**Battery rail transfer cart, 2 t**

**Who needs it**
- Works that move dies, coils and pallets between bays on floor rails, where a forklift has no room and a trailing cable would be cut.
- Each cart is ordered for one track. About 60 a year.

**Load and size**
- Payload 2,000 kg, its centre within 100 mm of the deck's middle. It is spread out, stands on four equally loaded feet of 100 x 100 mm, or stands on one foot of 150 x 150 mm at the deck's middle.
- Flat deck at least 1,000 x 1,000 mm, at most 400 mm above the rail top.
- Whole cart within 1,500 x 1,500 mm and 650 kg; liftable by crane.
- At least 40 mm clear above the rail top, wheels excepted.

**Driving**
- 24 V supply, 1 kW drive. At least 20 m/min laden, adjustable.
- At least 4 hours of level running on a charge.
- Stops within 200 mm from full speed on dry rail, and holds when power fails. A dead cart can still be pushed.
- Driven from a distance, with a fallback if that link fails. An emergency stop at every control point.
- An object in the middle of the path blocks travel.
- Must not run off either track end.

**Fits**
- Light rail 22 kg/m, GB/T 11264: 94 mm high, head 51 mm, 850 mm between heads. Rail ends have two 18 mm holes, 127 mm apart, 42 mm above the floor.
- 22 mm panel devices, IEC 60947-5-1.

**Surroundings and upkeep**
- Indoors, with dust and some splash.
- Battery ventilation to EN 62485-3. Charging and battery changes on the track.

**Cost**
- A middle-priced product: sturdy and repairable, with no luxury.

---

**1. What the wheels carry**

I allow 560 kg for the cart, so it weighs 2,560 kg laden, or 25.1 kN. With the load 100 mm off centre both ways, on an 860 mm wheelbase and 901 mm between rail centres, the worst wheel takes 19.6 x 0.616 x 0.611 + 1.4 = 8.8 kN. I take 0.8 kN to start rolling, about 3% of the weight.

**2. Wheel size and the place of the bearings**

The treads are 250 mm in diameter. A 200 mm wheel would leave the reducer, 75 mm in radius, only 25 mm above the rail top. A 300 mm wheel with the same flange would need the deck right at the 400 mm limit to keep the same room for the structure above it.

The bearings sit inboard of the wheels. Outboard housings would take the place of the struts that back the end plates against the buffers. As built, a whole wheelset drops out past those struts with 5 mm to spare.

The price is an overhang of 89 mm from bearing to rail centre: 8.8 kN x 89 mm = 783 N m, or 48 MPa in the 55 mm seat. Even tripled for the sharp shoulder, 144 MPa of rotating bending is below C45's endurance of about 220. Spherical roller bearings 22211 accept the tilt of a welded frame. The right-hand one on each axle is located and the left-hand one floats. A 1 mm shim over each housing is exchanged until all four treads bear.

**3. One driven axle**

With the load shifted away from it, the driven axle carries 10.3 kN and grips with about 1.5 kN at a friction of 0.15. That is nearly twice the starting pull, so a second drive adds only cost.

The 1 kW motor gives 6.4 N m at 1,500 rpm. Through 47.9:1 at 92% it pulls 6.4 x 47.9 x 0.92 / 0.125 = 2.25 kN at 24.6 m/min, so grip is the limit and not the motor.

A chain drive would need a tensioner and a guard. I choose a hollow-shaft reducer keyed to the axle, which needs no alignment with the frame. Its 170 mm torque arm ends in a rubber bush; at twice rated torque the bush sees about 560 / 0.17 = 3.3 kN.

**4. Stopping, holding and pushing**

A spring-applied 8 N m brake on the motor closes when power is lost. It gives 383 N m at the axle, more than the rails can grip, so friction sets the distance. At the worst load position: 0.41² / (2 x 0.60) = 0.14 m, plus 0.03 m for 70 ms of delay, about 170 mm. With the load centred it is about 145 mm.

A hand lever behind a 110 x 60 mm hole in the far plate frees the brake. It springs back, so someone must hold it while others push.

**5. Energy under the deck**

Rolling at 2% of the weight takes about 210 W at the treads. With drive losses and the controls I estimate 340 W. Four hours then need 1,360 Wh; two 12 V 120 Ah blocks in series hold 2,880 Wh. Lithium would save mass that this cart doesn't need to save, at a higher price.

The blocks stand in a well between the cross beams. A side drawer for blocks standing lengthwise would cut a side beam open over more than 400 mm between the wheels. Instead each 407 mm block goes down through a central hatch, between beams 422 mm apart, and slides sideways. Two ducts under the deck vent 2 x 52 x 32 mm = 33 cm², against about 22 asked.

**6. A hatch that is also the loading point**

The single 150 mm foot stands on the hatch. I count on only the middle one of its three ribs, 40 x 12 mm, with 105 mm of the 6 mm plate. The moment is 9.8 kN x 89.5 mm = 878 N m; over 6.35 cm³ that is 138 MPa, against a yield of 235. Ribs 8 mm thick would save 1 kg, but 878 N m over their 4.45 cm³ is 197 MPa. That leaves too little in hand for a die set down by crane over the batteries.

Elsewhere the deck is 6 mm plate on beams, tubes and ribs. Its widest open field is 264 x 182 mm; a 4.9 kN foot there gives about 1.1 x 4,905 / 6² = 150 MPa.

Two box beams carry the deck from axle to axle. The inner web alone, 241 mm deep below the duct, sees 12 kN x 860 / 4 = 2.6 kN m, or 44 MPa.

**7. Controls and cables**

The operator uses a radio handset, or a plug-in pendant if radio fails. Both lie in a tray, and a selector chooses between them. A safety relay watches two channels through the stop button, the pendant's stop and the radio's stop relays, so each stop works whichever station is selected, the handset's as long as its radio link holds.

Power parts fill the left side beam and control parts the right, behind gasketed covers. Power runs in 16 mm² cable from a 100 A fuse on the battery pole through isolator, contactor and controller. Looms follow the cross beams and stay out of the battery lane. The charger joins ahead of the isolator, so the cart charges with everything behind it dead.

**8. The end of the track**

A cam at each end opens a limit switch about 290 mm before the buffers, and the cart needs 170. If that fails, two buffers take 215 J of motion plus 4.5 kN x 46 mm = 207 J of motor work. Together they are rated at 500 J. The stops bolt through the rails' existing holes.

**Making it, at 60 a year**
- Frame plates: S235, laser-cut, with no dedicated tooling. Top corners are cut back where another weld must pass.
- Tubes, angles and posts: sawn stock. Tray and battery clamp: cut and folded.
- Wheels: sand-cast 42CrMo4, turned, broached, hardened, bore ground. Drafted webs suit the mould.
- Housings: sand-cast ductile iron, milled from the foot as datum.
- Axles: C45, turned, keyed and ground.
- Bearing pads: faced first, welded on last on one jig, then drilled, tapped and reamed through it. The frame needs no large mill.
- Bought: motor, brake, reducer, bearings, seals, batteries, buffers, electrical units and fasteners.

**Assembly and service**
1. Weld the frame upside down on its deck; add pads; blast and paint.
2. Fit grommets, clamps, limit switches, panel devices and sensors.
3. Build both wheelsets, shim and bolt them to the pads, and pin the torque arm.
4. Fit motor and brake from below. They come out again with the wheelsets in place.
5. Draw in the looms; fit and wire both mounting plates through the side openings.
6. Turn the cart onto its rails. Lower, clamp and connect the batteries, then close the hatch.

**Check against the brief**
- Payload: by calculation the hatch bears it. The ledges on which the hatch rests must still be calculated, also for four feet set close together over one edge of the hatch, which are then to be tested. Under the single foot the hatch has 1.7 times to yield; the ledges may be weaker. A single 2 t foot belongs only at the deck's middle.
- Deck 1,200 x 1,200 mm, 350 mm above the rail: met.
- Overall 1,312 x 1,292 mm over tray and lugs: met.
- Clearance 50 mm, at reducer, grease nipples and limit rollers: met.
- Mass about 560 kg: an estimate, to be weighed. Four lugs take the crane's slings; two alone at 45° would see 3.9 kN / (2 x 14 x 15 mm) = 9 MPa at the eye.
- 24 V, 1 kW, 24.6 m/min with a speed knob: met.
- Four hours: to be tested; it rests on the assumed rolling resistance.
- Stop within 200 mm: about 170 calculated, to be tested. Greasy rails or a tall load will lengthen it. The radio's own delay adds 4 mm per 10 ms and has yet to be counted in.
- Holding without power: met on level track, where the locked axle grips with about 0.4 kN even when empty. Pushing when dead: to be tested. Laden, it takes at least 0.8 kN, so several people must push while one holds the lever.
- Remote driving, fallback and stops: provided; the stop circuit is to be tested.
- Object in the path: a range sensor at each end blocks travel, to be tested. It looks out about 290 mm above the rail and works only from 0.3 m, so lower or nearer objects can go unseen; a lower sensor without that blind zone is needed before release. It watches the middle only and does not protect people. Its manual must tell whoever drives to keep the whole path in sight and to stop for anyone on it.
- Track ends: met by calculation for distance and buffer energy. The stops' bars, lugs and bolts remain to be calculated for the buffers' peak force; switches to be tried on their cams.
- Rail and panel fits: met, with 4 mm between flange and rail head, and 22.5 mm holes where 22.3 to 22.7 is allowed. The plate is thinned to 3.5 mm at the 22 mm devices.
- Dust and splash: to be tested. The closed power locker must shed the controller's heat, up to 40 W, through its steel; how warm it gets is still to be worked out.
- Ventilation, charging and battery change on the track: met, by 33 cm² of duct against 22, a socket at the control end, and the hatch.
- Cost: not costed; bought parts, castings and welding hours must be priced.

design.py (build123d, millimetres) builds the pieces and their assembly, and ends with product, the parts list, where each made piece names the folder of its shop programs. Its other words: bodies: what moves as one, the first standing still; joins: how the copies of a body hold; joints: a tree, each at 0 in the pose drawn; holds_by: the pair that keeps a setting, or hand, or load; lifts_off: kept on by its weight, or free to be pulled out; stops: copies that meet at the end of a range; couples: gears, screws, belts and cables; followers: pushed along until they touch; cables: drawn only; order: each copy with the way it comes from, and how far; show: about six seconds of the product at work; carries: the load of its use; yearly: how many are made in a year; spec: the ratings, loads, sizes and flows of such a product; drives: what moves each axis; tools: tool points with their payload; unit: two parts of one bought reducer or screw. Part 1 of 4:

FILE: design.py
"""Battery rail transfer cart for 2 t: a welded deck on two wheelsets, one of them driven. X runs across the rails, Y along them."""
import math

from build123d import *


# ---- Track: light rail 22 kg/m, GB/T 11264
GAUGE = 850
RAIL_H, RAIL_HEAD, RAIL_FOOT, RAIL_WEB = 94, 51, 94, 11
RAIL_X = (GAUGE + RAIL_HEAD) / 2
FLATTENING = 0.03  # the cart's weight presses tread and rail head together by this much
TRACK = 4200  # a short length of the works' track
FISH_Z, FISH_HOLE, FISH_PITCH = 42, 18, 127  # two holes at each end, at a fishplate's pitch
STOP_Y = TRACK / 2 - FISH_PITCH
STOP_TUBE, STOP_WALL, STOP_R, STOP_L = 50, 4, 8, 1220
STOP_LUG_T, STOP_LUG_R, STOP_LUG_RIM, STOP_LUG_PLAY = 10, 22, 15, 0.25
STOP_SPACER_D, STOP_SPACER_WALL, STOP_SPACER_L = 30, 6, (RAIL_HEAD - RAIL_WEB) / 2
STOP_SHIM_T, STOP_SHIMS = 2, 2  # each lug stands 4 clear of its rail's head
STOP_GAP = STOP_SHIMS * STOP_SHIM_T
BUFFER, BUFFER_X, BUFFER_Z, BUFFER_BASE_T, BUFFER_STUDS, BUFFER_STUD_L = (100, 50, 85), 546, 177, 5, 60, 28
BUFFER_PLATE_T = 15
CAM_T, CAM_L, CAM_TOP, CAM_TOE, CAM_RAMP, CAM_FOOT = 15, 640, 155, 138, 30, 40  # its length counts from the bar's face to the top of the ramp

# ---- Deck and skirts; a "drop" is measured down from the deck's underside
DECK, PLATE, OVERHANG = 1200, 6, 8
DECK_Z = RAIL_H + 350
UNDER = DECK_Z - PLATE
OUTER = DECK / 2 - OVERHANG
INNER = OUTER - PLATE
SKIRT, WAIST, SKIRT_CHAMFER = 287, 216, 10
WAIST_X, BEAM_X = 268, 322
HATCH_W, HATCH_L, HATCH_GAP = 278, 428, 2
HATCH_PITCH = (246, 392)
HATCH_RIB, HATCH_RIB_T, HATCH_RIB_Y = (246, 40), 12, (-105, 0, 105)
M6_SINK = 13.44  # ISO 10642 head
LUG_Y, LUG_T, LUG_R, LUG_OUT, LUG_DROP, LUG_H, LUG_EYE = 450, 15, 30, 24, 36, 140, 26

# ---- Frame under the deck
WEB_H = SKIRT - SKIRT_CHAMFER
BAY_X = BEAM_X - PLATE
BEAM_W = INNER - BEAM_X
CROSS_Y, CROSS_T = 215, 8
WELL_Y, BAY_Y = CROSS_Y - CROSS_T / 2, CROSS_Y + CROSS_T / 2
FLANGE_DROP, FLANGE_L, STRUT_W = WEB_H - 14, 2 * (CROSS_Y + 12), 66
TUBE_Y, TUBE_W, TUBE_H, TUBE_WALL, TUBE_R = (BAY_Y + INNER) / 2, 40, 60, 4, 6
RIB_X, RIB_L, RIB_H = 146, TUBE_Y - TUBE_W / 2 - BAY_Y, 50
SCALLOP, SNIPE = 12, 4  # a scallop lets a weld pass a plate's corner; a snipe just fits over it, and is welded shut
LEDGE_T, LEDGE_IN, LEDGE_OUT, EAR_IN, EAR_L = 10, 127, 165, 110, 32
HATCH_BEAM_X, HATCH_BEAM_H, GAS_NOTCH, GAS_NOTCH_PITCH = 148, 36, (50, 10), 120
ARCH_Y, ARCH_H = 40, 64
PAD_W, PAD_L, PAD_T, PAD_BAR = 75, 240, 22, 25
PAD_X = BEAM_X + PAD_W / 2
AXLE_SLOT, PORT_D, VENT_D = 90, 70, 8
# A duct under the deck leads from the battery well to each side: 33 cm2 in all, where EN 62485-3 asks for 22
DUCT_MOUTH = (TUBE_H - 2 * TUBE_WALL, TUBE_W - TUBE_WALL)

# ---- Wheelsets; an "_X" here is the distance from the middle of the axle
TREAD_D, FLANGE_D, TREAD_W, FLANGE_W, SIDE_PLAY = 250, 285, 65, 17, 4
AXLE_Y, AXLE_Z = 430, RAIL_H + TREAD_D / 2
AXLE_DROP = UNDER - AXLE_Z
WHEEL_W = TREAD_W + FLANGE_W
WHEEL_X = GAUGE / 2 - SIDE_PLAY - FLANGE_W
RIM_IN_D, HUB_D, WHEEL_WEB, WHEEL_DRAFT, WHEEL_FILLET, FLANGE_ROOT = 200, 90, 26, 5, 8, 3
AXLE_D, GEAR_SEAT, BEARING_SEAT, WHEEL_SEAT = 65, 60, 55, 50
GEAR_FIT, BEARING_FIT, WHEEL_FIT = -0.02, 0.01, 0.04  # g6, k6, r6
AXLE_END = WHEEL_X + WHEEL_W - 1
BEARING_D, BEARING_W, RACE_D = 100, 25, 86  # 22211
SLEEVE_D, SLEEVE_L, SLEEVE_BORE = 65, 30, BEARING_SEAT + 0.05
BEARING_X = WHEEL_X - SLEEVE_L - BEARING_W / 2
SHOULDER_X = BEARING_X - BEARING_W / 2 - SLEEVE_L
WHEEL_KEY, GEAR_KEY = (14, 9, 63, 5.5, 3.8), (18, 11, 100, 7, 4.4)  # DIN 6885 A: width, height, length, depth in shaft, in hub
WHEEL_KEY_X = WHEEL_X + WHEEL_W / 2
END_TAP, END_DRILL, CENTRE_D = 30, 40, 19  # M16 in each axle end, with a 60 degree centre
CENTRE_DEPTH = CENTRE_D / 2 / math.tan(math.radians(30))
RETAINER_D, RETAINER_T, LOCK_T = 70, 15, 3.4  # its bolt is drawn to 120 N m
HOUSING_D, HOUSING_W, HOUSING_H, HOUSING_DRAFT = 140, 55, 75, 1.5
FOOT_L, FOOT_T, FOOT_PITCH, DOWEL_PITCH, DOWEL_D, DOWEL_DEPTH = 230, 25, 184, 124, 10, 14
SPOT_D, SPOT_DEPTH, FOOT_STOCK, DOWEL_BORE, DOWEL_SEAT = 32, 2.5, 4, DOWEL_D + 0.05, DOWEL_D - 0.02
RING_T, RING_BORE = 2, 90
SEAT_HALF = BEARING_W / 2 + RING_T + 0.1  # the cover seats even on thick rings
SEAL_D, SEAL_W, LIP_D, LIP_T = 85, 10, 70, 3  # the inboard seal's lip points away from the bearing, and lets spent grease out, away from the wheel
COVER_D, COVER_T, COVER_PCD, COVER_TAP, COVER_DRILL = 138, 8, 120, 15, 19
SPIGOT_D, SPIGOT_L = BEARING_D - 0.06, HOUSING_W / 2 - SEAT_HALF
NIPPLE_SEAT, NIPPLE_SPOT, NIPPLE_TAP = HOUSING_D / 2 - 5, 16, 9
SHIM_T = 1  # changed for a thinner or thicker one until all four treads bear
PAD_Z = AXLE_Z + HOUSING_H + SHIM_T
LEAD_IN, SHOULDER_EDGE = 1, 0.5

# ---- Drive on the far axle
STAGES = [(52, 17, 2.5), (70, 17, 1.25), (76, 20, 1)]  # from the axle back to the motor: wheel teeth, pinion teeth, module
MOTOR_OFFSET, MOTOR_ANGLE = 145, 32
MOTOR_Y = AXLE_Y - MOTOR_OFFSET * math.cos(math.radians(MOTOR_ANGLE))
MOTOR_Z = AXLE_Z + MOTOR_OFFSET * math.sin(math.radians(MOTOR_ANGLE))
CASE_X, CASE_W, CASE_WALL, CASE_RIM, CASE_R, CASE_BOSS, NECK = 126, 114, 14, 6, 75, 20, 18
QUILL_D, QUILL_X, QUILL_L = 80, 120, 150
GEAR_KEY_X = QUILL_X + QUILL_L / 2
SPACER_D, SPACER_BORE, SPACER_L = 72, GEAR_SEAT + 0.1, SHOULDER_X - QUILL_X - QUILL_L - 0.5
MOTOR_FLANGE, MOTOR_PCD, MOTOR_SPIGOT, MOTOR_SHAFT, MOTOR_FLANGE_T = 146, 165, 130, 19, 12  # IEC FF165
MOTOR_X = CASE_X - NECK - CASE_WALL
MOTOR_D, MOTOR_L, MOTOR_BOX_X, MOTOR_BOX_DROP, MOTOR_GLAND_PITCH, MOTOR_GLAND_Y = 136, 222, 36, 84, 28, 44
MOTOR_KEY = (6, 6, 28, 3.5, 2.8)
BRAKE_D, BRAKE_L, BRAKE_PCD, BRAKE_DISC_D, BRAKE_DISC_T, BRAKE_HEX, BRAKE_GLAND = 105, 42, 90, 76, 8, 14, 22
YOKE_AT, YOKE_R, YOKE_T, YOKE_W, YOKE_BOSS, TRUNNION_D = 35, 55, 4, 10, 73, 6
RELEASE_X, RELEASE_L, RELEASE_D, RELEASE_KNOB = MOTOR_X - MOTOR_L - YOKE_AT, 170, 10, 30
RELEASE_SWING, HAND_HOLE, HAND_HOLE_OFFSET = 10, (110, 60), 20  # the lever ends 21 short of the far plate, and is reached through it
ARM_X, ARM_T, ARM_L, ARM_D, ARM_PILOT, ARM_PCD, ARM_EYE_D = CASE_X + CASE_W + CASE_BOSS, 10, 170, 138, 88, 112, 56
BUSH_D, BUSH_L, PIN_D, PIN_PLAY, PIN_HEAD, PIN_GROOVE = 36, 26, 16, 0.08, (22, 4), (12, 1.35)
BUSH_X = ARM_X + ARM_T / 2
CHEEK_T, CHEEK_GAP, CHEEK_R, CHEEK_ROOT, CHEEK_EYE = 8, BUSH_L + 3, 22, 70, 16.5
CHEEK_L = AXLE_Y - ARM_L - BAY_Y
PIN_GRIP = CHEEK_GAP + 2 * CHEEK_T + 0.7
PIN_L = PIN_GRIP + 5

# ---- Batteries
ANGLE, ANGLE_T, ANGLE_L = 40, 5, 600
FLOOR_W, FLOOR_L = 580, 2 * (WELL_Y - ANGLE_T - 8)
FLOOR_Z = UNDER - WEB_H + ANGLE_T + PLATE
VENT_SLOT, VENT_PITCH = (220, 36), 70
BATTERY_W, BATTERY_L, BATTERY_H, BATTERY_X = 174, 407, 212, 157
POLE_X, POLE_Y, POLE_H = 92, 150, 8
BATTERY_TOP = FLOOR_Z + BATTERY_H
KERB, KERB_T, KERB_L = 30, 4, 300
CLAMP_W, CLAMP_U, CLAMP_H, CLAMP_L, CLAMP_T, CLAMP_R = 200, 134, 50, 220, 4, 4
CLAMP_Z = BATTERY_TOP - CLAMP_H + CLAMP_T
TIE_Y, TIE_L, WASHER_T = 95, 180, 1.6  # each bolt is drawn to 1.5 N m, and springs the clamp onto the batteries with 1 kN
LUG_REACH, LUG_AXIS, LUG_PALM = 34, 5, 2.5  # cable lug 16-8
RING_REACH, RING_AXIS, RING_PALM, SPRING_T = 20, 3, 1, 2  # ring lug 4-8, spring washer
BOOT_H, TAP_TURN = 12.5, 60
FUSE_REACH, FUSE_H = 56, 13  # the main fuse is bolted straight onto the plus pole; this is its outgoing terminal

# ---- Control end: places on the end plate, as (x, drop)
ROW = 140
LAMP_X, KEY_X, STOP_X, SELECTOR_X, KNOB_X, METER_X = -205, -130, -55, 52, 125, 212
DEVICE_HOLE, NOTCH_W, NOTCH_TOP = 22.5, 3.4, 13.1  # IEC 60947-5-1: 22.3 +0.4, notch 3.2 +0.2
POT_HOLE, METER_HOLE = 10.5, 52.5
LEGEND_T, BARREL_L, STOP_TRAVEL = 1.5, 24, 4
CONTACT_TIER = 24  # the depth of a second pair of contacts
DEVICE_X = (LAMP_X, KEY_X, STOP_X, SELECTOR_X)
SEAT_D, SEAT_T = 52, 3.5  # the plate is spot-faced from behind: with legend holder and paint a device clamps 5.2, where it takes 1 to 6
LABEL, LABEL_Y = (27, 11, 0.8), 24
WINDOW, WINDOW_DROP, WINDOW_RELIEF = (38, 78), 54, 5
SENSOR, SENSOR_DROP, SENSOR_PITCH, SENSOR_BACK = (31, 66), 56, 54, 38
SENSOR_PLATE = (100, 92)
SOCKET_X, SOCKET_DROP, SOCKET_PITCH, SOCKET_HOLE, SOCKET_BACK = -231, 234, 43, 24, 34
SOCKET_PLATE, SOCKET_PLATE_T, SOCKET_PLATE_DROP, SOCKET_SCREWS, SOCKET_SCREW_DROP = (70, 58), 4, 222, 50, 204
TRAY_W, TRAY_H, TRAY_D, TRAY_T, TRAY_R, TRAY_DROP = 327, 124, 120, 2.5, 2.5, 104
TRAY_X = OUTER - TRAY_W / 2
TRAY_FLOOR = UNDER - TRAY_DROP - TRAY_H + TRAY_T
CORNER_GAP = 0.5  # between folded flanges
JACK_X, JACK_DROP, JACK_D, JACK_PITCH, JACK_BACK, JACK_OUT = 288, 206, 16, 1.5, 14, 28  # the pendant's socket in the tray
PENDANT, PENDANT_AT, PENDANT_R = (140, 50, 88), (458, -644), 6  # it lies under the handset
HANDSET, HANDSET_X, HANDSET_TILT = (176, 58, 44), 472, 18
HANDSET_KEY, HANDSET_KEYS = (17, 19), [(x, y) for x in (-29, -7, 15) for y in (-12, 12)]
BUMPER, BUMPER_R, BUMPER_X, BUMPER_W = (62, 47), 7, (-46, 58), 10

# ---- Lockers in the side beams, between the bulkheads: power on the left, control on the right
# Places on a mounting plate are (to the right, up) from its middle, as seen through the side opening
LOCKER_X, LOCKER_Z = 470, 288
OPENING, OPENING_R = (364, 188), 10
LID, LID_T, LID_PITCHES = (420, 224), 2.5, [(394, 150), (132, 208)]
GASKET_T, GASKET_GAP = 3, 2  # free, and squeezed under the cover
PANEL, PANEL_T = (356, 178), 4
POST_D, POST_PITCH, POST_TAP, POST_DRILL = 20, (332, 156), 16, 22
POST_L = LOCKER_X - PANEL_T - BEAM_X
TRIM_L, TRIM_LEG, TRIM_WALL = 310, 8, 2
ISOLATOR_AT, STUD_Y, STUD_H, ISOLATOR_PITCH = (72, 0), 34, 22, 104
ISOLATOR_H, ISOLATOR_COLLAR, ISOLATOR_HOLE = OUTER + GASKET_GAP + LID_T + 3.5 - LOCKER_X, 44, 50
CONTACTOR_AT, CONTACTOR_H, CONTACTOR_POLES, CONTACTOR_PITCH, COIL_PLUG = (28, 0), 88, 64, 110, (-32, 25)
CONTROLLER, CONTROLLER_AT, CONTROLLER_PITCH = (150, 104, 52), (-88, 0), (166, 80)
TERMINAL_Y, TERMINAL_H, TERMINAL_X = 32, 60, {"B+": -46, "B-": -74, "M1": -102, "M2": -130}
LOGIC_AT = (-46, -32)
STRIP_AT, STRIP_PITCH, STRIP_L, STRIP_H, STRIP_WAY, STRIP_ROW, STRIP_ENTRY = (133, 0), 68, 44, 42, 11, 12, 27  # nothing stands before either row of wire entries
BOARD, BOARD_T, BOARD_AT, BOARD_PITCH, STANDOFF_L = (220, 100), 1.6, (-55, 0), (104, 44), 12
BOARD_Z = STANDOFF_L - PANEL_T
PLUG_Y, PLUG_H = 40, 11
UPPER_PLUGS = {"pendant": -88, "meter": -62, "knob": -42, "selector": -21, "front sensor": 3, "stop": 25, "key": 43, "lamp": 60, "safety relay": 87}
LOWER_PLUGS = {"sounder": -96, "supply": -77, "coil": -57, "controller": -33, "front limit": -7, "rear limit": 16, "brake": 35, "rear sensor": 55, "receiver": 87}
RECEIVER, RECEIVER_AT, RECEIVER_PITCH, RECEIVER_PORTS = (76, 120, 56), (97, 0), 136, (20, 40)
SAFETY, SAFETY_AT, SAFETY_PITCH, SAFETY_ENTRY = (22.5, 99, 114), (150, 0), 112, 70
AERIAL_X, AERIAL_Y, AERIAL_STUD = 548, RECEIVER_AT[0] + RECEIVER_PORTS[0], 14

# ---- Cable ways. Looms leave a locker through a seal in a bulkhead and cross the inner web beside it; none runs through the battery well
LOOM_X, LOOM_Y, LOOM_Z, LOOM_HOLE, LOOM_BORE = 385, 266, 314, 63, 57
LOOM_CLAMP_X, LOOM_CLAMP_BORE, LOOM_CLAMP_SCREW = (-90, 90), 48, 34
SHEATH = {2: 5.4, 3: 5.7, 4: 6.2, 6: 7.3, 9: 9.4, 12: 9.9}  # diameter of a control cable of 0.75 mm2, by its number of cores
# Each lead's place in its loom, as (outward, up) from the loom's middle, and its diameter
LANES = {"pendant": (16.5, 11, 7), "meter": (5.5, 11, 4), "knob": (-5.5, 11, 4), "selector": (-16.5, 11, SHEATH[6]),
         "front sensor": (16.5, 0, 5), "stop": (5.5, 0, 5), "key": (-5.5, 0, SHEATH[2]), "lamp": (-16.5, 0, 4), "front limit": (20, -9, SHEATH[4]), "sounder": (0, -22, 4),
         "controller": (-12, -12, SHEATH[9]), "supply": (0, -12, SHEATH[3]), "coil": (11, -12, 5), "plus": (-14, 12, 10), "minus": (14, 12, 10), "charge": (20, -3, 9),
         "rear limit": (-10, -12, SHEATH[4]), "brake": (0, -12, SHEATH[2]), "rear sensor": (10, -12, 5), "M1": (7, -12, 8), "M2": (-7, -12, 8)}
POLE_Z = BATTERY_TOP + POLE_H
GROMMET_X, GROMMET_HOLE, GROMMET_BORE, POLE_TURN = 122, 22, 17, 35  # the battery leads enter beside the lane in which the batteries are lifted
GROMMETS = [(GROMMET_X, POLE_Z + LUG_AXIS), (-GROMMET_X, POLE_Z + FUSE_H + LUG_AXIS)]
PLUS_TURN_Y = 186  # where the plus lead, coming from the fuse, turns into its grommet
LEAD_CLAMP_X, LEAD_Z, LEAD_CLAMP_SCREW = (40, -60, -200), 350, 18  # screwed clamps hold the battery leads 18 apart, and off all steel
CLIP_BORE, CLIP_OUT, CLIP_BASE, CLIP_TIES = 12, 12, (26, 12, 3), 19
CLIP_Z = UNDER - TUBE_H - CLIP_OUT
FRONT_CLIP_X, REAR_CLIP_X = (JACK_X, METER_X, KNOB_X, SELECTOR_X, 0, STOP_X, KEY_X, LAMP_X, SOCKET_X), (SELECTOR_X, METER_X)  # both cross tubes are tapped alike
BEAM_CLIP_X, BEAM_CLIP_Z = (200, -60, -240), 376
SOUNDER_AT, SOUNDER_PITCH = (230, 215), 54  # on the front cross beam, outside the sealed lockers
# A roller-lever limit switch hangs on each inner web, near right and far left; its holes are those of EN 50041
LIMIT, LIMIT_Y, LIMIT_Z, LIMIT_PITCH, LIMIT_HOLES_UP = (40, 88, 40), 350, 189, (30, 60), 62
LIMIT_FOOT, LIMIT_GLAND, LIMIT_SHAFT = 10, (20, 68, 20), 8  # the gland as (length, up from the shaft, out from the web)
LEVER_R, LEVER_SWING, ROLLER_D, ROLLER_W, ROLLER_OUT = 35, 60, 20, 16, 58
CAM_X = BAY_X - ROLLER_OUT
TAP_DRILL = {4: 3.3, 5: 4.2, 6: 5, 8: 6.8, 16: 14}
CLEARANCE = {3: 3.2, 4: 4.5, 5: 5.5, 6: 6.6, 8: 9, 10: 11, 16: 17.5}
STANDOFF_HOLE = 4.2

BASE = (Align.CENTER, Align.CENTER, Align.MIN)
TOP = (Align.CENTER, Align.CENTER, Align.MAX)
HANG = (Align.CENTER, Align.MAX)


def grid(pitch, centre=(0, 0)):
    """The four corners of a rectangle; a pitch of 0 leaves two."""
    return sorted({(centre[0] + i * pitch[0] / 2, centre[1] + j * pitch[1] / 2) for i in (-1, 1) for j in (-1, 1)})


def ring_of(pcd, count, start=0):
    return [(pcd / 2 * math.cos(a), pcd / 2 * math.sin(a)) for a in (math.radians(start + 360 * k / count) for k in range(count))]


COVER_BOLTS, ARM_BOLTS, MOTOR_BOLTS, BRAKE_BOLTS = ring_of(COVER_PCD, 4, 45), ring_of(ARM_PCD, 4, 45), ring_of(MOTOR_PCD, 4, 45), ring_of(BRAKE_PCD, 3, 90)
PAD_BOLTS, PAD_DOWELS = (grid((pitch, 0), (0, PAD_X - BEARING_X)) for pitch in (FOOT_PITCH, DOWEL_PITCH))
BOARD_HOLES = [(i * BOARD_PITCH[0], j * BOARD_PITCH[1] / 2) for i in (-1, 0, 1) for j in (-1, 1)]
BOARD_POSTS = [(x + BOARD_AT[0], y + BOARD_AT[1]) for x, y in BOARD_HOLES]
POSTS = grid(POST_PITCH)
POWER_SCREWS = grid(CONTROLLER_PITCH, CONTROLLER_AT) + grid((0, CONTACTOR_PITCH), CONTACTOR_AT) + grid((STRIP_PITCH, 0), STRIP_AT) + grid((0, ISOLATOR_PITCH), ISOLATOR_AT)
CONTROL_SCREWS = grid((0, SAFETY_PITCH), SAFETY_AT) + grid((0, RECEIVER_PITCH), RECEIVER_AT)
LID_SCREWS = [place for pitch in LID_PITCHES for place in grid(pitch)]
LID_TAPS = [(x, y + LOCKER_Z - UNDER) for x, y in LID_SCREWS]
REAR_BEAM_TAPS = [(x, BEAM_CLIP_Z - UNDER) for x in BEAM_CLIP_X]
FRONT_BEAM_TAPS = ([(x, LOOM_Z - LOOM_CLAMP_SCREW - UNDER) for x in LOOM_CLAMP_X] + [(x, LEAD_Z - LEAD_CLAMP_SCREW - UNDER) for x in LEAD_CLAMP_X]
                   + grid((0, SOUNDER_PITCH), (SOUNDER_AT[0], SOUNDER_AT[1] - UNDER)))
TUBE_TAPS = [(x, 0) for x in FRONT_CLIP_X]
LIMIT_HOLES = grid(LIMIT_PITCH, (0, LIMIT_HOLES_UP))
WEB_TAPS = [(x - LIMIT_Y, y + LIMIT_Z - UNDER) for x, y in LIMIT_HOLES]
TIE_BOLTS = grid((0, 2 * TIE_Y))


def half_section(*points):
    """A turned outline of (radius, z) points, to revolve about Z."""
    with BuildSketch(Plane.XZ) as section:
        Polygon(*points, align=None)
    return section.sketch


def corners_at(sketch, points):
    return [v for v in sketch.vertices() if any(math.dist((v.X, v.Y), p) < 1e-3 for p in points)]


def hull_of(*circles):
    """A belt round circles (x, y, radius) that are given anticlockwise."""
    spans = []
    for (x0, y0, r0), (x1, y1, r1) in zip(circles, circles[1:] + circles[:1]):
        a = math.atan2(y1 - y0, x1 - x0) - math.acos((r0 - r1) / math.dist((x0, y0), (x1, y1)))
        spans.append([(x + r * math.cos(a), y + r * math.sin(a)) for x, y, r in ((x0, y0, r0), (x1, y1, r1))])
    with BuildSketch() as hull:
        with BuildLine():
            for (a, b), (c, _) in zip(spans, spans[1:] + spans[:1]):
                Line(a, b)
                TangentArc(b, c, tangent=Vector(b) - Vector(a))
        make_face()
    return hull.sketch


def collar(outer, bore, length, edge=0, bore_edge=None):
    """A plain ring standing on z = 0."""
    with BuildPart() as ring:
        Cylinder(outer / 2, length, align=BASE)
        Hole(bore / 2)
        if edge:
            for radius, size in ((outer / 2, edge), (bore / 2, bore_edge or edge)):
                chamfer([e for e in ring.edges().filter_by(GeomType.CIRCLE) if math.isclose(e.radius, radius)], size)
    return ring.part


def channel_section(width, height, sheet, radius):
    out = radius + sheet
    with BuildSketch(Plane.XZ) as section:
        RectangleRounded(width, 2 * height + 2 * out, out, align=(Align.CENTER, Align.MIN))
        with Locations((0, sheet)):
            RectangleRounded(width - 2 * sheet, 2 * height + 2 * out, radius, align=(Align.CENTER, Align.MIN), mode=Mode.SUBTRACT)
        Rectangle(width, 2 * height, mode=Mode.INTERSECT)
    return section.sketch


def pan(width, length, height, sheet, radius):
    """Sheet folded up at both sides and one end, open at y = 0, with relieved corners."""
    out = radius + sheet
    with BuildPart() as folded:
        extrude(channel_section(width, height, sheet, radius), amount=length - out, dir=(0, 1, 0))
        with BuildSketch(Plane.YZ):
            with Locations((length - out, out)):
                Circle(out)
                Circle(radius, mode=Mode.SUBTRACT)
                Rectangle(out, out, align=(Align.MIN, Align.MAX), mode=Mode.INTERSECT)
                with Locations((radius, 0)):
                    Rectangle(sheet, height - out, align=Align.MIN)
        extrude(amount=width / 2 - out, both=True)
        with Locations((0, length - sheet / 2, height)):
            Box(width - 2 * sheet - 2 * CORNER_GAP, sheet, height - out - sheet, align=TOP)
        with Locations(*[(x, y, height) for x, y in grid((width - sheet, 0), (0, length - out / 2))]):
            Box(sheet, out, height - out - sheet, align=TOP)
    return folded.part


def angle_bar(leg, wall, length):
    with BuildPart() as bar:
        with BuildSketch(Plane.YZ):
            Polygon((0, 0), (leg, 0), (leg, wall), (wall, wall), (wall, leg), (0, leg), align=None)
        extrude(amount=length / 2, both=True)
    return bar.part


def box_tube(width, height, wall, radius, length):
    with BuildPart() as tube:
        with BuildSketch(Plane.YZ):
            RectangleRounded(width, height, radius)
            RectangleRounded(width - 2 * wall, height - 2 * wall, radius - wall, mode=Mode.SUBTRACT)
        extrude(amount=length / 2, both=True)
    return tube.part


# ================================================================ Track
def make_rail():
    head, web, foot = RAIL_HEAD / 2, RAIL_WEB / 2, RAIL_FOOT / 2
    side = [(foot, 0), (foot, 8), (web, 19), (web, RAIL_H - 27), (head, RAIL_H - 22), (head, RAIL_H + FLATTENING)]
    with BuildPart() as rail:
        with BuildSketch(Plane.XZ) as section:
            Polygon(*side, *[(-x, z) for x, z in side[::-1]], align=None)
            fillet(section.vertices().group_by(Axis.Y)[-1], 8)
            fillet([v for v in section.vertices() if abs(v.X) < RAIL_WEB], 6)
        extrude(amount=TRACK / 2, both=True)
        with Locations(Plane.YZ), Locations(*grid((2 * STOP_Y, 0), (0, FISH_Z))), Locations(*grid((FISH_PITCH, 0))):
            Hole(FISH_HOLE / 2)
    return rail.part


def make_stop_bar():
    return box_tube(STOP_TUBE, STOP_TUBE, STOP_WALL, STOP_R, STOP_L)


def make_tube_plug():  # the ribs that grip in the tube are drawn as a plain wall
    bore = STOP_TUBE - 2 * STOP_WALL
    with BuildPart() as plug:
        with BuildSketch():
            RectangleRounded(STOP_TUBE, STOP_TUBE, STOP_R)
        extrude(amount=5)
        fillet(plug.edges().group_by(Axis.Z)[-1], 2)
        with BuildSketch():
            RectangleRounded(bore, bore, STOP_R - STOP_WALL)
            RectangleRounded(bore - 5, bore - 5, 2, mode=Mode.SUBTRACT)
        extrude(amount=-14)
    return plug.part


def make_stop_lug():  # the bar passes through it and is welded all round
    drop, half, top = FISH_Z - RAIL_H, STOP_TUBE / 2 + STOP_LUG_RIM, STOP_TUBE + STOP_LUG_RIM
    with BuildPart() as lug:
        with BuildSketch() as outline:
            Polygon((half, top), (-half, top), (-FISH_PITCH / 2, drop), (FISH_PITCH / 2, drop), align=None)
            fillet(outline.vertices().group_by(Axis.Y)[-1], STOP_R)
            with Locations((0, drop)):
                SlotCenterToCenter(FISH_PITCH, 2 * STOP_LUG_R)
                with Locations(*grid((FISH_PITCH, 0))):
                    Circle(CLEARANCE[16] / 2, mode=Mode.SUBTRACT)
            with Locations((0, STOP_TUBE / 2 - STOP_LUG_PLAY)):
                RectangleRounded(STOP_TUBE + 2 * STOP_LUG_PLAY, STOP_TUBE + 2 * STOP_LUG_PLAY, STOP_R - 1, mode=Mode.SUBTRACT)
        extrude(amount=STOP_LUG_T)
    return lug.part


def make_stop_shim():
    with BuildPart() as shim:
        with BuildSketch():
            SlotCenterToCenter(FISH_PITCH, 2 * STOP_LUG_R)
        extrude(amount=STOP_SHIM_T)
        with Locations(*grid((FISH_PITCH, 0))):
            Hole(CLEARANCE[16] / 2)
    return shim.part


def make_buffer_plate():  # stands on the stop bar's face, from the rail top to the buffer's top
    with BuildPart() as plate:
        with BuildSketch():
            with Locations((0, BUFFER[1] / 2)):
                RectangleRounded(BUFFER[0], BUFFER_Z + BUFFER[1] / 2 - RAIL_H, 4, align=HANG)
        extrude(amount=BUFFER_PLATE_T)
        with Locations(*grid((BUFFER_STUDS, 0))):
            Hole(CLEARANCE[8] / 2)
    return plate.part


def make_limit_cam():  # hooks over the stop bar, whose face is at x = 0; its foot stands on the floor at y = 0, and so sets the ramp's height
    toe, lap = CAM_L + (CAM_TOP - CAM_TOE) / math.tan(math.radians(CAM_RAMP)), STOP_TUBE - STOP_R
    belly, bar_top = RAIL_H + STOP_R, RAIL_H + STOP_TUBE
    with BuildPart() as cam:
        with BuildSketch() as outline:
            Polygon((0, belly), (toe - CAM_FOOT, belly), (toe - CAM_FOOT, 0), (toe, 0), (toe, CAM_TOE), (CAM_L, CAM_TOP), (-lap, CAM_TOP), (-lap, bar_top), (0, bar_top), align=None)
            fillet(corners_at(outline, [(CAM_L, CAM_TOP), (toe - CAM_FOOT, belly)]), 20)
            fillet(corners_at(outline, [(toe, CAM_TOE)]), 5)
        extrude(amount=CAM_T)
    return cam.part


def make_buffer_base():
    with BuildPart() as base:
        with BuildSketch():
            RectangleRounded(*BUFFER[:2], 6)
        extrude(amount=BUFFER_BASE_T)
        with Locations(*grid((BUFFER_STUDS, 0))):
            Cylinder(8 / 2, BUFFER_STUD_L, align=TOP)
    return base.part


def make_buffer():
    with BuildPart() as buffer:
        with BuildSketch():
            RectangleRounded(*BUFFER[:2], 6)
        extrude(amount=BUFFER[2] - BUFFER_BASE_T)
        fillet(buffer.edges().group_by(Axis.Z)[-1], 4)
    return buffer.part


def make_stop_spacer():
    return collar(STOP_SPACER_D, STOP_SPACER_D - 2 * STOP_SPACER_WALL, STOP_SPACER_L)


# ================================================================ Frame
def make_deck():
    with BuildPart() as deck:
        with BuildSketch():
            RectangleRounded(DECK, DECK, 2)
            RectangleRounded(HATCH_W + 2 * HATCH_GAP, HATCH_L + 2 * HATCH_GAP, 3, mode=Mode.SUBTRACT)
        extrude(amount=PLATE)
    return deck.part


def make_hatch():
    with BuildPart() as hatch:
        with BuildSketch():
            RectangleRounded(HATCH_W, HATCH_L, 2)
        extrude(amount=PLATE)
        with Locations(Plane.XY.offset(PLATE)), Locations(*grid(HATCH_PITCH)):
            CounterSinkHole(CLEARANCE[6] / 2, M6_SINK / 2, counter_sink_angle=90)
    return hatch.part


def make_hatch_rib():  # three of them carry the whole rated load across to the ledges
    with BuildPart() as rib:
        with BuildSketch() as outline:
            Rectangle(*HATCH_RIB, align=HANG)
            chamfer(outline.vertices().group_by(Axis.Y)[0], HATCH_RIB[1] / 2)
        extrude(amount=HATCH_RIB_T)
    return rib.part


def end_outline():
    """Both end plates: deep at the side beams, raised between them, with the sensor's window."""
    side = [(WAIST_X, -WAIST), (BEAM_X, -SKIRT), (OUTER - SKIRT_CHAMFER, -SKIRT), (OUTER, -WEB_H), (OUTER, 0)]
    with BuildSketch() as outline:
        Polygon(*side, *[(-x, y) for x, y in side[::-1]], align=None)
        with Locations((0, -WINDOW_DROP)):
            Rectangle(*WINDOW, mode=Mode.SUBTRACT)
            with Locations(*grid((WINDOW[0] - 2, WINDOW[1] - 2))):
                Circle(WINDOW_RELIEF / 2, mode=Mode.SUBTRACT)
    return outline.sketch


def device_hole():
    with BuildSketch() as hole:
        Circle(DEVICE_HOLE / 2)
        Rectangle(NOTCH_W, NOTCH_TOP, align=(Align.CENTER, Align.MIN))
    return hole.sketch


def make_control_plate():
    with BuildPart() as plate:
        with BuildSketch():
            add(end_outline())
            with Locations(*[(x, -ROW) for x in DEVICE_X]):
                add(device_hole(), mode=Mode.SUBTRACT)
        extrude(amount=PLATE)
        with Locations(*[(x, -ROW) for x in DEVICE_X]):
            Cylinder(SEAT_D / 2, PLATE - SEAT_T, align=BASE, mode=Mode.SUBTRACT)
        with Locations((KNOB_X, -ROW)):
            Hole(POT_HOLE / 2)
        with Locations((METER_X, -ROW)):
            Hole(METER_HOLE / 2)
        with Locations(*grid((SOCKET_SCREWS, 0), (SOCKET_X, -SOCKET_SCREW_DROP))):
            Hole(CLEARANCE[4] / 2)
        with Locations((JACK_X, -JACK_DROP)):
            Hole(JACK_D / 2)  # M16 x 1.5
    return plate.part


def make_far_plate():
    with BuildPart() as plate:
        with BuildSketch():
            add(end_outline())
            with Locations((HAND_HOLE_OFFSET - RELEASE_X, MOTOR_Z - UNDER)):
                RectangleRounded(*HAND_HOLE, 15, mode=Mode.SUBTRACT)  # a hand reaches the brake's release lever here
        extrude(amount=PLATE)
    return plate.part


def make_side_plate():
    with BuildPart() as plate:
        with BuildSketch():
            Rectangle(2 * INNER, WEB_H, align=HANG)
            with Locations(*grid((2 * AXLE_Y, 0), (0, -AXLE_DROP))):
                Circle(PORT_D / 2, mode=Mode.SUBTRACT)  # a socket wrench reaches the axle's end bolt here
            with Locations((0, LOCKER_Z - UNDER)):
                RectangleRounded(*OPENING, OPENING_R, mode=Mode.SUBTRACT)
            Rectangle(*DUCT_MOUTH, align=HANG, mode=Mode.SUBTRACT)
        extrude(amount=PLATE)
        with Locations(*LID_TAPS):
            Hole(5 / 2)  # M5
    return plate.part


def make_inner_web():
    with BuildPart() as web:
        with BuildSketch():
            Rectangle(2 * INNER, WEB_H, align=HANG)
            with Locations(*grid((2 * AXLE_Y, 0), (0, -WEB_H))):
                SlotCenterToCenter(2 * (WEB_H - AXLE_DROP), AXLE_SLOT, rotation=90, mode=Mode.SUBTRACT)
            with Locations(*grid((2 * TUBE_Y, 0), (0, -TUBE_H / 2))):
                Circle(VENT_D / 2, mode=Mode.SUBTRACT)
            with Locations(*grid((2 * LOOM_Y, 0), (0, LOOM_Z - UNDER))):
                Circle(LOOM_HOLE / 2, mode=Mode.SUBTRACT)
            Rectangle(*DUCT_MOUTH, align=HANG, mode=Mode.SUBTRACT)
        extrude(amount=PLATE)
        with Locations(*WEB_TAPS):
            Hole(5 / 2)  # M5
    return web.part


def make_beam_flange():  # the locker's floor; its struts run on outside the wheels, and back the end plates where the buffers strike
    with BuildPart() as flange:
        with BuildSketch() as outline:
            Rectangle(BEAM_W, FLANGE_L, align=(Align.MAX, Align.CENTER))
            Rectangle(STRUT_W, 2 * INNER, align=(Align.MAX, Align.CENTER))
            fillet(corners_at(outline, grid((0, FLANGE_L), (-STRUT_W, 0))), 20)
        extrude(amount=PLATE)
        with Locations((AERIAL_X - INNER, AERIAL_Y)):
            Hole(CLEARANCE[6] / 2)  # takes the aerial on the right, and drains the left locker
    return flange.part


def make_vent_duct():
    return box_tube(TUBE_H, TUBE_W, TUBE_WALL, TUBE_R, BEAM_W)


def make_bulkhead():  # closes the locker's end, and is welded tight all round
    with BuildPart() as bulkhead:
        with BuildSketch() as outline:
            Rectangle(BEAM_W, FLANGE_DROP, align=HANG)
            chamfer(corners_at(outline, [(-BEAM_W / 2, 0)]), SNIPE)
            with Locations((LOOM_X - BEAM_X - BEAM_W / 2, LOOM_Z - UNDER)):
                Circle(LOOM_HOLE / 2, mode=Mode.SUBTRACT)
        extrude(amount=PLATE)
    return bulkhead.part


def make_wheel_arch():  # carries a bearing pad, and spans the side beam over the wheel
    leg, foot = UNDER - PAD_Z - PAD_T, PAD_W - 5
    with BuildPart() as arch:
        with BuildSketch() as outline:
            Polygon((0, 0), (0, -leg), (foot, -leg), (foot, -ARCH_H), (BEAM_W, -ARCH_H), (BEAM_W, 0), align=None)
            fillet(corners_at(outline, [(foot, -ARCH_H)]), 10)
            chamfer(corners_at(outline, [(0, 0), (BEAM_W, 0)]), SCALLOP)
        extrude(amount=PLATE)
    return arch.part


def make_bearing_pad():
    with BuildPart() as pad:
        Box(PAD_L, PAD_W, PAD_T, align=TOP)
        with Locations(*PAD_BOLTS):
            Hole(16 / 2)  # M16
        with Locations(*PAD_DOWELS):
            Hole(DOWEL_SEAT / 2)
    return pad.part


def cross_beam(taps):
    with BuildPart() as beam:
        with BuildSketch() as outline:
            Rectangle(2 * BAY_X, WEB_H, align=HANG)
            chamfer(outline.vertices().group_by(Axis.Y)[-1], SCALLOP)
        extrude(amount=CROSS_T)
        with Locations(*taps):
            Hole(4 / 2)  # M4
    return beam.part


def make_front_cross_beam():
    with BuildPart() as beam:
        add(cross_beam(FRONT_BEAM_TAPS))
        with Locations(*[(x, z - UNDER) for x, z in GROMMETS]):
            Hole(GROMMET_HOLE / 2)
    return beam.part


def make_rear_cross_beam():
    return cross_beam(REAR_BEAM_TAPS)


def make_cross_tube():
    with BuildPart() as tube:
        add(box_tube(TUBE_W, TUBE_H, TUBE_WALL, TUBE_R, 2 * BAY_X))
        with Locations(Plane.XY.offset(-TUBE_H / 2)), Locations(*TUBE_TAPS):
            Cylinder(4 / 2, TUBE_WALL, align=BASE, mode=Mode.SUBTRACT)  # M4
    return tube.part


def make_deck_rib():
    with BuildPart() as rib:
        with BuildSketch() as outline:
            Rectangle(RIB_L, RIB_H, align=HANG)
            chamfer(outline.vertices().group_by(Axis.Y)[-1], SCALLOP)
        extrude(amount=PLATE)
    return rib.part


def make_hatch_ledge():
    side = [(LEDGE_OUT, WELL_Y), (EAR_IN, WELL_Y), (EAR_IN, WELL_Y - EAR_L), (LEDGE_IN, WELL_Y - EAR_L - (LEDGE_IN - EAR_IN))]
    with BuildPart() as ledge:
        with BuildSketch():
            Polygon(*side, *[(x, -y) for x, y in side[::-1]], align=None)
        extrude(amount=LEDGE_T)
        with Locations(*grid(HATCH_PITCH)[2:]):
            Hole(6 / 2)  # M6
    return ledge.part


def make_hatch_beam():  # stiffens the ledge; its notches let battery gas out from under the hatch
    with BuildPart() as beam:
        with BuildSketch():
            Rectangle(2 * WELL_Y, HATCH_BEAM_H, align=HANG)
            with GridLocations(GAS_NOTCH_PITCH, 0, 3, 1):
                RectangleRounded(GAS_NOTCH[0], 2 * GAS_NOTCH[1], 5, mode=Mode.SUBTRACT)
        extrude(amount=LEDGE_T)
    return beam.part


def make_lifting_lug():
    with BuildPart() as lug:
        with BuildSketch() as outline:
            add(hull_of((LUG_OUT, -LUG_DROP, LUG_R), (-LUG_R, -LUG_DROP + 10, LUG_R), (-LUG_R / 2, -LUG_H + 15, LUG_R / 2 + 5)))
            Rectangle(2 * LUG_H, 2 * LUG_H, align=(Align.MIN, Align.MAX), mode=Mode.INTERSECT)
            with Locations((0, 0)):
                Rectangle(2 * (OVERHANG + 2), 2 * SCALLOP, mode=Mode.SUBTRACT)
            with Locations((LUG_OUT + 2, -LUG_DROP - 2)):
                Circle(LUG_EYE / 2, mode=Mode.SUBTRACT)
        extrude(amount=LUG_T)
    return lug.part


def make_tray():
    return pan(TRAY_W, TRAY_H, TRAY_D, TRAY_T, TRAY_R)


def make_sensor_plate():
    with BuildPart() as plate:
        with BuildSketch():
            RectangleRounded(*SENSOR_PLATE, 5)
            RectangleRounded(SENSOR[0] + 1, SENSOR[1] + 1, 2, mode=Mode.SUBTRACT)
        extrude(amount=PLATE)
        with Locations(*grid((SENSOR_PITCH, 0))):
            Hole(4 / 2)  # M4
    return plate.part


SOCKET_PLATE_TAPS = grid((SOCKET_SCREWS, 0), (0, SOCKET_PLATE_DROP - SOCKET_SCREW_DROP)) + grid((SOCKET_PITCH, 0), (0, SOCKET_PLATE_DROP - SOCKET_DROP))


def make_socket_plate():
    with BuildPart() as plate:
        with BuildSketch():
            RectangleRounded(*SOCKET_PLATE, 4)
            with Locations((0, SOCKET_PLATE_DROP - SOCKET_DROP)):
                Circle(SOCKET_HOLE / 2, mode=Mode.SUBTRACT)
        extrude(amount=SOCKET_PLATE_T)
        with Locations(*SOCKET_PLATE_TAPS):
            Hole(4 / 2)  # M4
    return plate.part


def make_port_plug():
    r = PORT_D / 2
    with BuildPart() as plug:
        revolve(half_section((0, 0), (r - 1.8, 0), (r - 1.8, -PLATE - 4.5), (r - 0.8, -PLATE - 4.5), (r + 0.7, -PLATE - 0.5), (r - 0.3, -PLATE - 0.5),
                             (r - 0.3, 0), (r + 4, 0), (r + 3, 2.5), (0, 2.5)), Axis.Z)
    return plug.part


# ================================================================ Wheelsets but for the flanges
WHEEL_FLOORS = [(r, (WHEEL_W + side * WHEEL_WEB) / 2) for r in (HUB_D / 2 + WHEEL_DRAFT, RIM_IN_D / 2 - WHEEL_DRAFT) for side in (-1, 1)]
WHEEL_RIM = [(FLANGE_D / 2 - 2, 0), (FLANGE_D / 2, 2), (FLANGE_D / 2, FLANGE_W - 6), (FLANGE_D / 2 - 3, FLANGE_W - 3),
             (TREAD_D / 2, FLANGE_W), (TREAD_D / 2, WHEEL_W - 3), (TREAD_D / 2 - 3, WHEEL_W)]


def make_wheel():
    rim, hub, bore, floors = RIM_IN_D / 2, HUB_D / 2, WHEEL_SEAT / 2, WHEEL_FLOORS
    with BuildPart() as wheel:
        with BuildSketch(Plane.XZ) as section:
            Polygon((bore, LEAD_IN), (bore + LEAD_IN, 0), (hub, 0), floors[0], floors[2], (rim, 0), *WHEEL_RIM, (rim, WHEEL_W), floors[3], floors[1],
                    (hub, WHEEL_W), (bore + LEAD_IN, WHEEL_W), (bore, WHEEL_W - LEAD_IN), align=None)
            fillet(corners_at(section, floors), WHEEL_FILLET)
            fillet(corners_at(section, [(TREAD_D / 2, FLANGE_W)]), FLANGE_ROOT)
        revolve(axis=Axis.Z)
        Box(bore + WHEEL_KEY[4], WHEEL_KEY[0], WHEEL_W, align=(Align.MIN, Align.CENTER, Align.MIN), mode=Mode.SUBTRACT)
    return wheel.part


def axle_steps(driven):
    """One end of an axle from the middle outward, as (diameter, from, to)."""
    seats = [(BEARING_SEAT + BEARING_FIT, SHOULDER_X, WHEEL_X - 1), (WHEEL_SEAT + WHEEL_FIT, WHEEL_X - 1, AXLE_END)]
    return [(GEAR_SEAT + GEAR_FIT, QUILL_X, SHOULDER_X)] * driven + seats


def axle_keys(driven):
    """Each keyway as (key, seat diameter, middle)."""
    return [(WHEEL_KEY, WHEEL_SEAT, -WHEEL_KEY_X), (WHEEL_KEY, WHEEL_SEAT, WHEEL_KEY_X)] + [(GEAR_KEY, GEAR_SEAT, GEAR_KEY_X)] * driven


def axle_end(driven, stock=0):
    """The outline of one end, with a lead-in at each step, and with grinding stock on the seats if asked."""
    points, before, extra = [], AXLE_D, 0
    for d, start, _ in [*axle_steps(driven), (0, AXLE_END, None)]:
        edge = SHOULDER_EDGE if start <= SHOULDER_X else LEAD_IN
        points += [(before / 2 + extra, start - edge - extra), (before / 2 - edge, start), (d / 2 + stock * bool(d), start)]
        before, extra = d, stock
    return points


def axle(driven):
    with BuildPart() as shaft:
        revolve(half_section(*[(r, -z) for r, z in axle_end(False)[::-1]], *axle_end(driven)), Axis.Z)
        with Locations(Plane.XY.offset(AXLE_END), Plane.YX.offset(AXLE_END)):
            Cylinder(16 / 2, END_TAP, align=TOP, mode=Mode.SUBTRACT)  # M16
            Cylinder(TAP_DRILL[16] / 2, END_DRILL, align=TOP, mode=Mode.SUBTRACT)
            Cone(0, CENTRE_D / 2, CENTRE_DEPTH, align=TOP, mode=Mode.SUBTRACT)
        for (width, height, length, depth, _), seat, middle in axle_keys(driven):
            with BuildSketch(Plane.YZ.offset(seat / 2 - depth)):
                with Locations((0, middle)):
                    SlotOverall(length, width, rotation=90)
            extrude(amount=height, mode=Mode.SUBTRACT)
    return shaft.part


def make_drive_axle():
    return axle(True)


def make_idler_axle():
    return axle(False)


def parallel_key(key):
    with BuildPart() as part:
        with BuildSketch(Plane.YZ):
            SlotOverall(key[2], key[0], rotation=90)
        extrude(amount=key[1])
    return part.part


def make_wheel_key():
    return parallel_key(WHEEL_KEY)


def make_reducer_key():
    return parallel_key(GEAR_KEY)


def make_retainer():
    return collar(RETAINER_D, CLEARANCE[16], RETAINER_T)


def make_seal_sleeve():
    return collar(SLEEVE_D, SLEEVE_BORE, SLEEVE_L, LEAD_IN, SHOULDER_EDGE)


def make_reducer_spacer():
    return collar(SPACER_D, SPACER_BORE, SPACER_L, LEAD_IN)


def make_locating_ring():
    return collar(BEARING_D - 0.6, RING_BORE, RING_T)

def housing_outline():
    """The casting at its parting line, before the foot is machined."""
    radius, under = HOUSING_D / 2, HOUSING_H - FOOT_T
    with BuildSketch() as outline:
        Circle(radius)
        Rectangle(HOUSING_D, HOUSING_H, align=(Align.CENTER, Align.MIN))
        with Locations((0, under - SPOT_DEPTH)):
            Rectangle(FOOT_L, FOOT_T + SPOT_DEPTH + FOOT_STOCK, align=(Align.CENTER, Align.MIN))
        fillet(corners_at(outline, grid((HOUSING_D, 0), (0, under - SPOT_DEPTH))), 5)
        fillet(corners_at(outline, grid((FOOT_L, 0), (0, under - SPOT_DEPTH))), 4)
    return outline.sketch


def make_bearing_housing():
    half, bore = HOUSING_W / 2, BEARING_D / 2
    with BuildPart() as housing:
        extrude(housing_outline(), amount=half, both=True, taper=HOUSING_DRAFT)
        split(bisect_by=Plane.XZ.offset(-HOUSING_H), keep=Keep.TOP)
        revolve(half_section((0, -half), (LIP_D / 2, -half), (LIP_D / 2, LIP_T - half), (SEAL_D / 2, LIP_T - half), (SEAL_D / 2, -SEAT_HALF - LEAD_IN),
                             (SEAL_D / 2 + LEAD_IN, -SEAT_HALF), (bore, -SEAT_HALF), (bore, half - LEAD_IN), (bore + LEAD_IN, half), (0, half)), Axis.Z, mode=Mode.SUBTRACT)
        with Locations(Plane.XY.offset(half)), Locations(*COVER_BOLTS):
            Cylinder(8 / 2, COVER_TAP, align=TOP, mode=Mode.SUBTRACT)  # M8
            Cylinder(TAP_DRILL[8] / 2, COVER_DRILL, align=TOP, mode=Mode.SUBTRACT)
        with Locations(Plane.XZ.offset(FOOT_T - HOUSING_H)), Locations(*grid((FOOT_PITCH, 0))):
            Cylinder(SPOT_D / 2, 2 * SPOT_DEPTH, align=BASE, mode=Mode.SUBTRACT)
            Cylinder(CLEARANCE[16] / 2, FOOT_T, align=TOP, mode=Mode.SUBTRACT)
        with Locations(Plane.XZ.offset(-HOUSING_H)), Locations(*grid((DOWEL_PITCH, 0))):
            Cylinder(DOWEL_BORE / 2, DOWEL_DEPTH, align=BASE, mode=Mode.SUBTRACT)
            Cylinder(DOWEL_D / 2 - 0.1, DOWEL_DEPTH + 1, align=BASE, mode=Mode.SUBTRACT)
        with Locations(Plane.XZ.offset(NIPPLE_SEAT)):
            Cylinder(NIPPLE_SPOT / 2, HOUSING_D / 2 - NIPPLE_SEAT, align=BASE, mode=Mode.SUBTRACT)
            Cylinder(6 / 2, NIPPLE_TAP, align=TOP, mode=Mode.SUBTRACT)  # M6, for the grease nipple
            Cylinder(TAP_DRILL[6] / 2, NIPPLE_SEAT, align=TOP, mode=Mode.SUBTRACT)
    return housing.part


def make_foot_shim():
    with BuildPart() as shim:
        with BuildSketch():
            RectangleRounded(FOOT_L, HOUSING_W, 4)
        extrude(amount=SHIM_T)
        for pitch, d in ((FOOT_PITCH, 16), (DOWEL_PITCH, DOWEL_D)):
            with Locations(*grid((pitch, 0))):
                Hole(CLEARANCE[d] / 2)
    return shim.part


COVER_SECTION = [(LIP_D / 2, COVER_T), (LIP_D / 2, COVER_T - LIP_T), (SEAL_D / 2, COVER_T - LIP_T), (SEAL_D / 2, LEAD_IN - SPIGOT_L), (SEAL_D / 2 + LEAD_IN, -SPIGOT_L),
                 (SPIGOT_D / 2 - LEAD_IN, -SPIGOT_L), (SPIGOT_D / 2, LEAD_IN - SPIGOT_L), (SPIGOT_D / 2, 0),
                 (COVER_D / 2, 0), (COVER_D / 2, COVER_T - LEAD_IN), (COVER_D / 2 - LEAD_IN, COVER_T)]


def make_bearing_cover():
    with BuildPart() as cover:
        revolve(half_section(*COVER_SECTION), Axis.Z)
        with Locations(*COVER_BOLTS):
            Hole(CLEARANCE[8] / 2)
    return cover.part


def make_bearing_outer():
    with BuildPart() as ring:
        Cylinder(BEARING_D / 2, BEARING_W)
        chamfer(ring.edges().filter_by(GeomType.CIRCLE), LEAD_IN)
        Hole(RACE_D / 2)
        Cylinder(RACE_D / 2 + 2, BEARING_W - 6, mode=Mode.SUBTRACT)
    return ring.part


def make_bearing_inner():  # its two rows of rollers are drawn as rings
    with BuildPart() as ring:
        Cylinder(SLEEVE_D / 2 + 2, BEARING_W)
        with Locations((0, 0, -5), (0, 0, 5)):
            Cylinder(RACE_D / 2 + 1.98, 8.96)
        Hole(BEARING_SEAT / 2)
    return ring.part


def make_shaft_seal():  # drawn free: 0.3 over its seat, and the lip 0.8 under the sleeve
    outer, lip = (SEAL_D + 0.3) / 2, (SLEEVE_D - 0.8) / 2
    with BuildPart() as seal:
        revolve(half_section((lip + 1, 0), (outer, 0), (outer, SEAL_W), (outer - 2, SEAL_W), (outer - 2, 2.5), (lip + 3, 2.5), (lip + 3, 8), (lip + 1, 8), (lip, 7), (lip, 6), (lip + 1, 4)), Axis.Z)
    return seal.part


def make_grease_nipple():
    with BuildPart() as nipple:
        with BuildSketch():
            RegularPolygon(3.5, 6, major_radius=False)
        extrude(amount=3)
        revolve(half_section((0, -5.5), (3, -5.5), (3, 3), (2.2, 4), (2.2, 6), (3.2, 7.5), (2, 10), (0, 10)), Axis.Z)
    return nipple.part


# ================================================================ Drive
def shaft_places():
    """The two layshafts in the reducer, whose x runs from the axle to the motor."""
    first, second, third = [(wheel + pinion) * module / 2 for wheel, pinion, module in STAGES]
    rest = MOTOR_OFFSET - first
    along = (rest ** 2 + second ** 2 - third ** 2) / (2 * rest)
    return (first, 0), (first + along, -math.sqrt(second ** 2 - along ** 2))


SLOW_SHAFT, FAST_SHAFT = shaft_places()
MESHES = [(58, 38), (35, 20), (17, 14)]  # where each stage's faces begin in the case, and their width
LAYSHAFT_D, INPUT_D, INPUT_BEARING = 20, 32, 62


def pitch_radius(stage, member):
    return STAGES[stage][member] * STAGES[stage][2] / 2 - 0.2


def case_outline(inset):
    return hull_of((0, 0, CASE_R - inset), (*FAST_SHAFT, 48 - inset), (MOTOR_OFFSET, 0, 60 - inset))


def make_reducer_case():  # the layshafts' bearings, the seals and the oil are left out
    with BuildPart() as case:
        extrude(case_outline(0), amount=CASE_W)
        fillet(case.edges().filter_by(Plane.XY), 5)
        extrude(Pos(0, 0, CASE_WALL) * case_outline(CASE_RIM), amount=CASE_W - 2 * CASE_WALL, mode=Mode.SUBTRACT)
        with Locations((0, 0, CASE_W)):
            Cylinder(ARM_D / 2, CASE_BOSS, align=BASE)
            Cylinder(ARM_PILOT / 2 - 0.03, CASE_BOSS + 6, align=BASE)
        with Locations((MOTOR_OFFSET, 0)):
            Cylinder(48, NECK, align=TOP)
        with BuildSketch(Plane.XY.offset(-NECK)):
            with Locations((MOTOR_OFFSET, 0)):
                RectangleRounded(MOTOR_FLANGE, MOTOR_FLANGE, 15, rotation=MOTOR_ANGLE)
        extrude(amount=-CASE_WALL)
        with Locations(Pos(MOTOR_OFFSET, 0, -NECK - CASE_WALL) * Rot(0, 0, MOTOR_ANGLE)):
            Cylinder(MOTOR_SPIGOT / 2, 4, align=BASE, mode=Mode.SUBTRACT)
            Cylinder(INPUT_D / 2 + 0.03, NECK + 2 * CASE_WALL, align=BASE, mode=Mode.SUBTRACT)
            with Locations((0, 0, CASE_WALL)):
                Cylinder(INPUT_BEARING / 2 + 0.03, NECK, align=BASE, mode=Mode.SUBTRACT)
            with Locations(*MOTOR_BOLTS):
                Cylinder(10 / 2, CASE_WALL, align=BASE, mode=Mode.SUBTRACT)
        Hole(QUILL_D / 2 + 0.03)
        with Locations(Plane.XY.offset(CASE_W / 2)), Locations(SLOW_SHAFT, FAST_SHAFT):
            Cylinder(LAYSHAFT_D / 2 + 0.03, CASE_W - 8, mode=Mode.SUBTRACT)
        with Locations(Pos(0, 0, CASE_W + CASE_BOSS) * Rot(0, 0, MOTOR_ANGLE)), Locations(*ARM_BOLTS):
            Cylinder(10 / 2, CASE_BOSS, align=TOP, mode=Mode.SUBTRACT)
    return case.part


def make_reducer_output():
    with BuildPart() as quill:
        with Locations((0, 0, QUILL_X - CASE_X)):
            Cylinder(QUILL_D / 2, QUILL_L, align=BASE)
        with Locations((0, 0, CASE_W / 2)):
            Cylinder(QUILL_D / 2 + 1, CASE_W - 2 * CASE_WALL - 0.2)
        with Locations((0, 0, MESHES[0][0])):
            Cylinder(pitch_radius(0, 0), MESHES[0][1], align=BASE)
        Hole(GEAR_SEAT / 2)
        Box(GEAR_SEAT / 2 + GEAR_KEY[4], GEAR_KEY[0], 3 * QUILL_L, align=(Align.MIN, Align.CENTER, Align.CENTER), mode=Mode.SUBTRACT)
    return quill.part


def layshaft(stage):
    """The pinion of one stage and the wheel of the next."""
    with BuildPart() as shaft:
        with Locations((0, 0, CASE_W / 2)):
            Cylinder(LAYSHAFT_D / 2, CASE_W - 8.2)
        for mesh, member in ((stage, 1), (stage + 1, 0)):
            with Locations((0, 0, MESHES[mesh][0])):
                Cylinder(pitch_radius(mesh, member), MESHES[mesh][1], align=BASE)
    return shaft.part


def make_reducer_slow_shaft():
    return layshaft(0)


def make_reducer_fast_shaft():
    return layshaft(1)


def make_reducer_input():
    mouth = 4 - NECK - CASE_WALL
    with BuildPart() as pinion:
        revolve(half_section((MOTOR_SHAFT / 2, mouth), (INPUT_D / 2, mouth), (INPUT_D / 2, 0.05 - NECK), (INPUT_BEARING / 2, 0.05 - NECK), (INPUT_BEARING / 2, -0.05),
                             (INPUT_D / 2, -0.05), (INPUT_D / 2, MESHES[2][0] - 1),
                             (pitch_radius(2, 1), MESHES[2][0] - 1), (pitch_radius(2, 1), sum(MESHES[2])), (0, sum(MESHES[2])), (0, mouth + 38), (MOTOR_SHAFT / 2, mouth + 38)), Axis.Z)
        with Locations((0, 0, mouth)):
            Box(MOTOR_SHAFT / 2 + MOTOR_KEY[4], MOTOR_KEY[0], 38, align=(Align.MIN, Align.CENTER, Align.MIN), mode=Mode.SUBTRACT)
    return pinion.part


def make_motor_stator():  # z = 0 is the flange's face
    box_at = MOTOR_BOX_X - MOTOR_X
    with BuildPart() as stator:
        with BuildSketch():
            RectangleRounded(MOTOR_FLANGE, MOTOR_FLANGE, 15)
            with Locations(*MOTOR_BOLTS):
                Circle(CLEARANCE[10] / 2, mode=Mode.SUBTRACT)
        extrude(amount=-MOTOR_FLANGE_T)
        Cylinder(MOTOR_SPIGOT / 2 - 0.02, 3.5, align=BASE)
        r = MOTOR_D / 2
        revolve(half_section((0, 0), (r, 0), (r, -26), (r - 2, -26), (r - 2, 54 - MOTOR_L), (r, 54 - MOTOR_L), (r, 6 - MOTOR_L), (r - 6, -MOTOR_L), (0, -MOTOR_L)), Axis.Z)
        with BuildSketch(Plane.XZ.offset(r - 12)):
            with Locations((0, box_at)):
                RectangleRounded(60, 62, 6)
        extrude(amount=46)
        with Locations(Plane.YZ.offset(-MOTOR_GLAND_Y)), Locations(*grid((0, MOTOR_GLAND_PITCH), (-MOTOR_BOX_DROP, box_at))):
            Cylinder(10, 16, align=BASE)
        with Locations((0, 0, -MOTOR_L / 2)):
            Cylinder(46, MOTOR_L - 40, mode=Mode.SUBTRACT)
        Hole(10.03)
        with Locations(Plane.XY.offset(-MOTOR_L)), Locations(*BRAKE_BOLTS):
            Cylinder(5 / 2, 12, align=BASE, mode=Mode.SUBTRACT)
    return stator.part


def make_motor_rotor():  # shaft with its key, armature, commutator, and a hexagon for the brake disc
    with BuildPart() as rotor:
        revolve(half_section((0, 40), (MOTOR_SHAFT / 2 - 0.5, 40), (MOTOR_SHAFT / 2, 39.5), (MOTOR_SHAFT / 2, 3.5), (10, 3.5), (10, -20.1), (14, -20.1), (14, -28), (38, -28), (38, -42), (45, -42), (45, -142),
                             (38, -142), (38, -158), (26, -158), (26, -190), (14, -190), (14, 20.1 - MOTOR_L), (10, 20.1 - MOTOR_L), (10, -MOTOR_L), (0, -MOTOR_L)), Axis.Z)
        with BuildSketch(Plane.YZ.offset(MOTOR_SHAFT / 2 - MOTOR_KEY[3])):
            with Locations((0, 22)):
                SlotOverall(MOTOR_KEY[2], MOTOR_KEY[0], rotation=90)
        extrude(amount=MOTOR_KEY[1])
        with BuildSketch(Plane.XY.offset(-MOTOR_L)):
            RegularPolygon(BRAKE_HEX / 2, 6, major_radius=False)
        extrude(amount=-20)
    return rotor.part
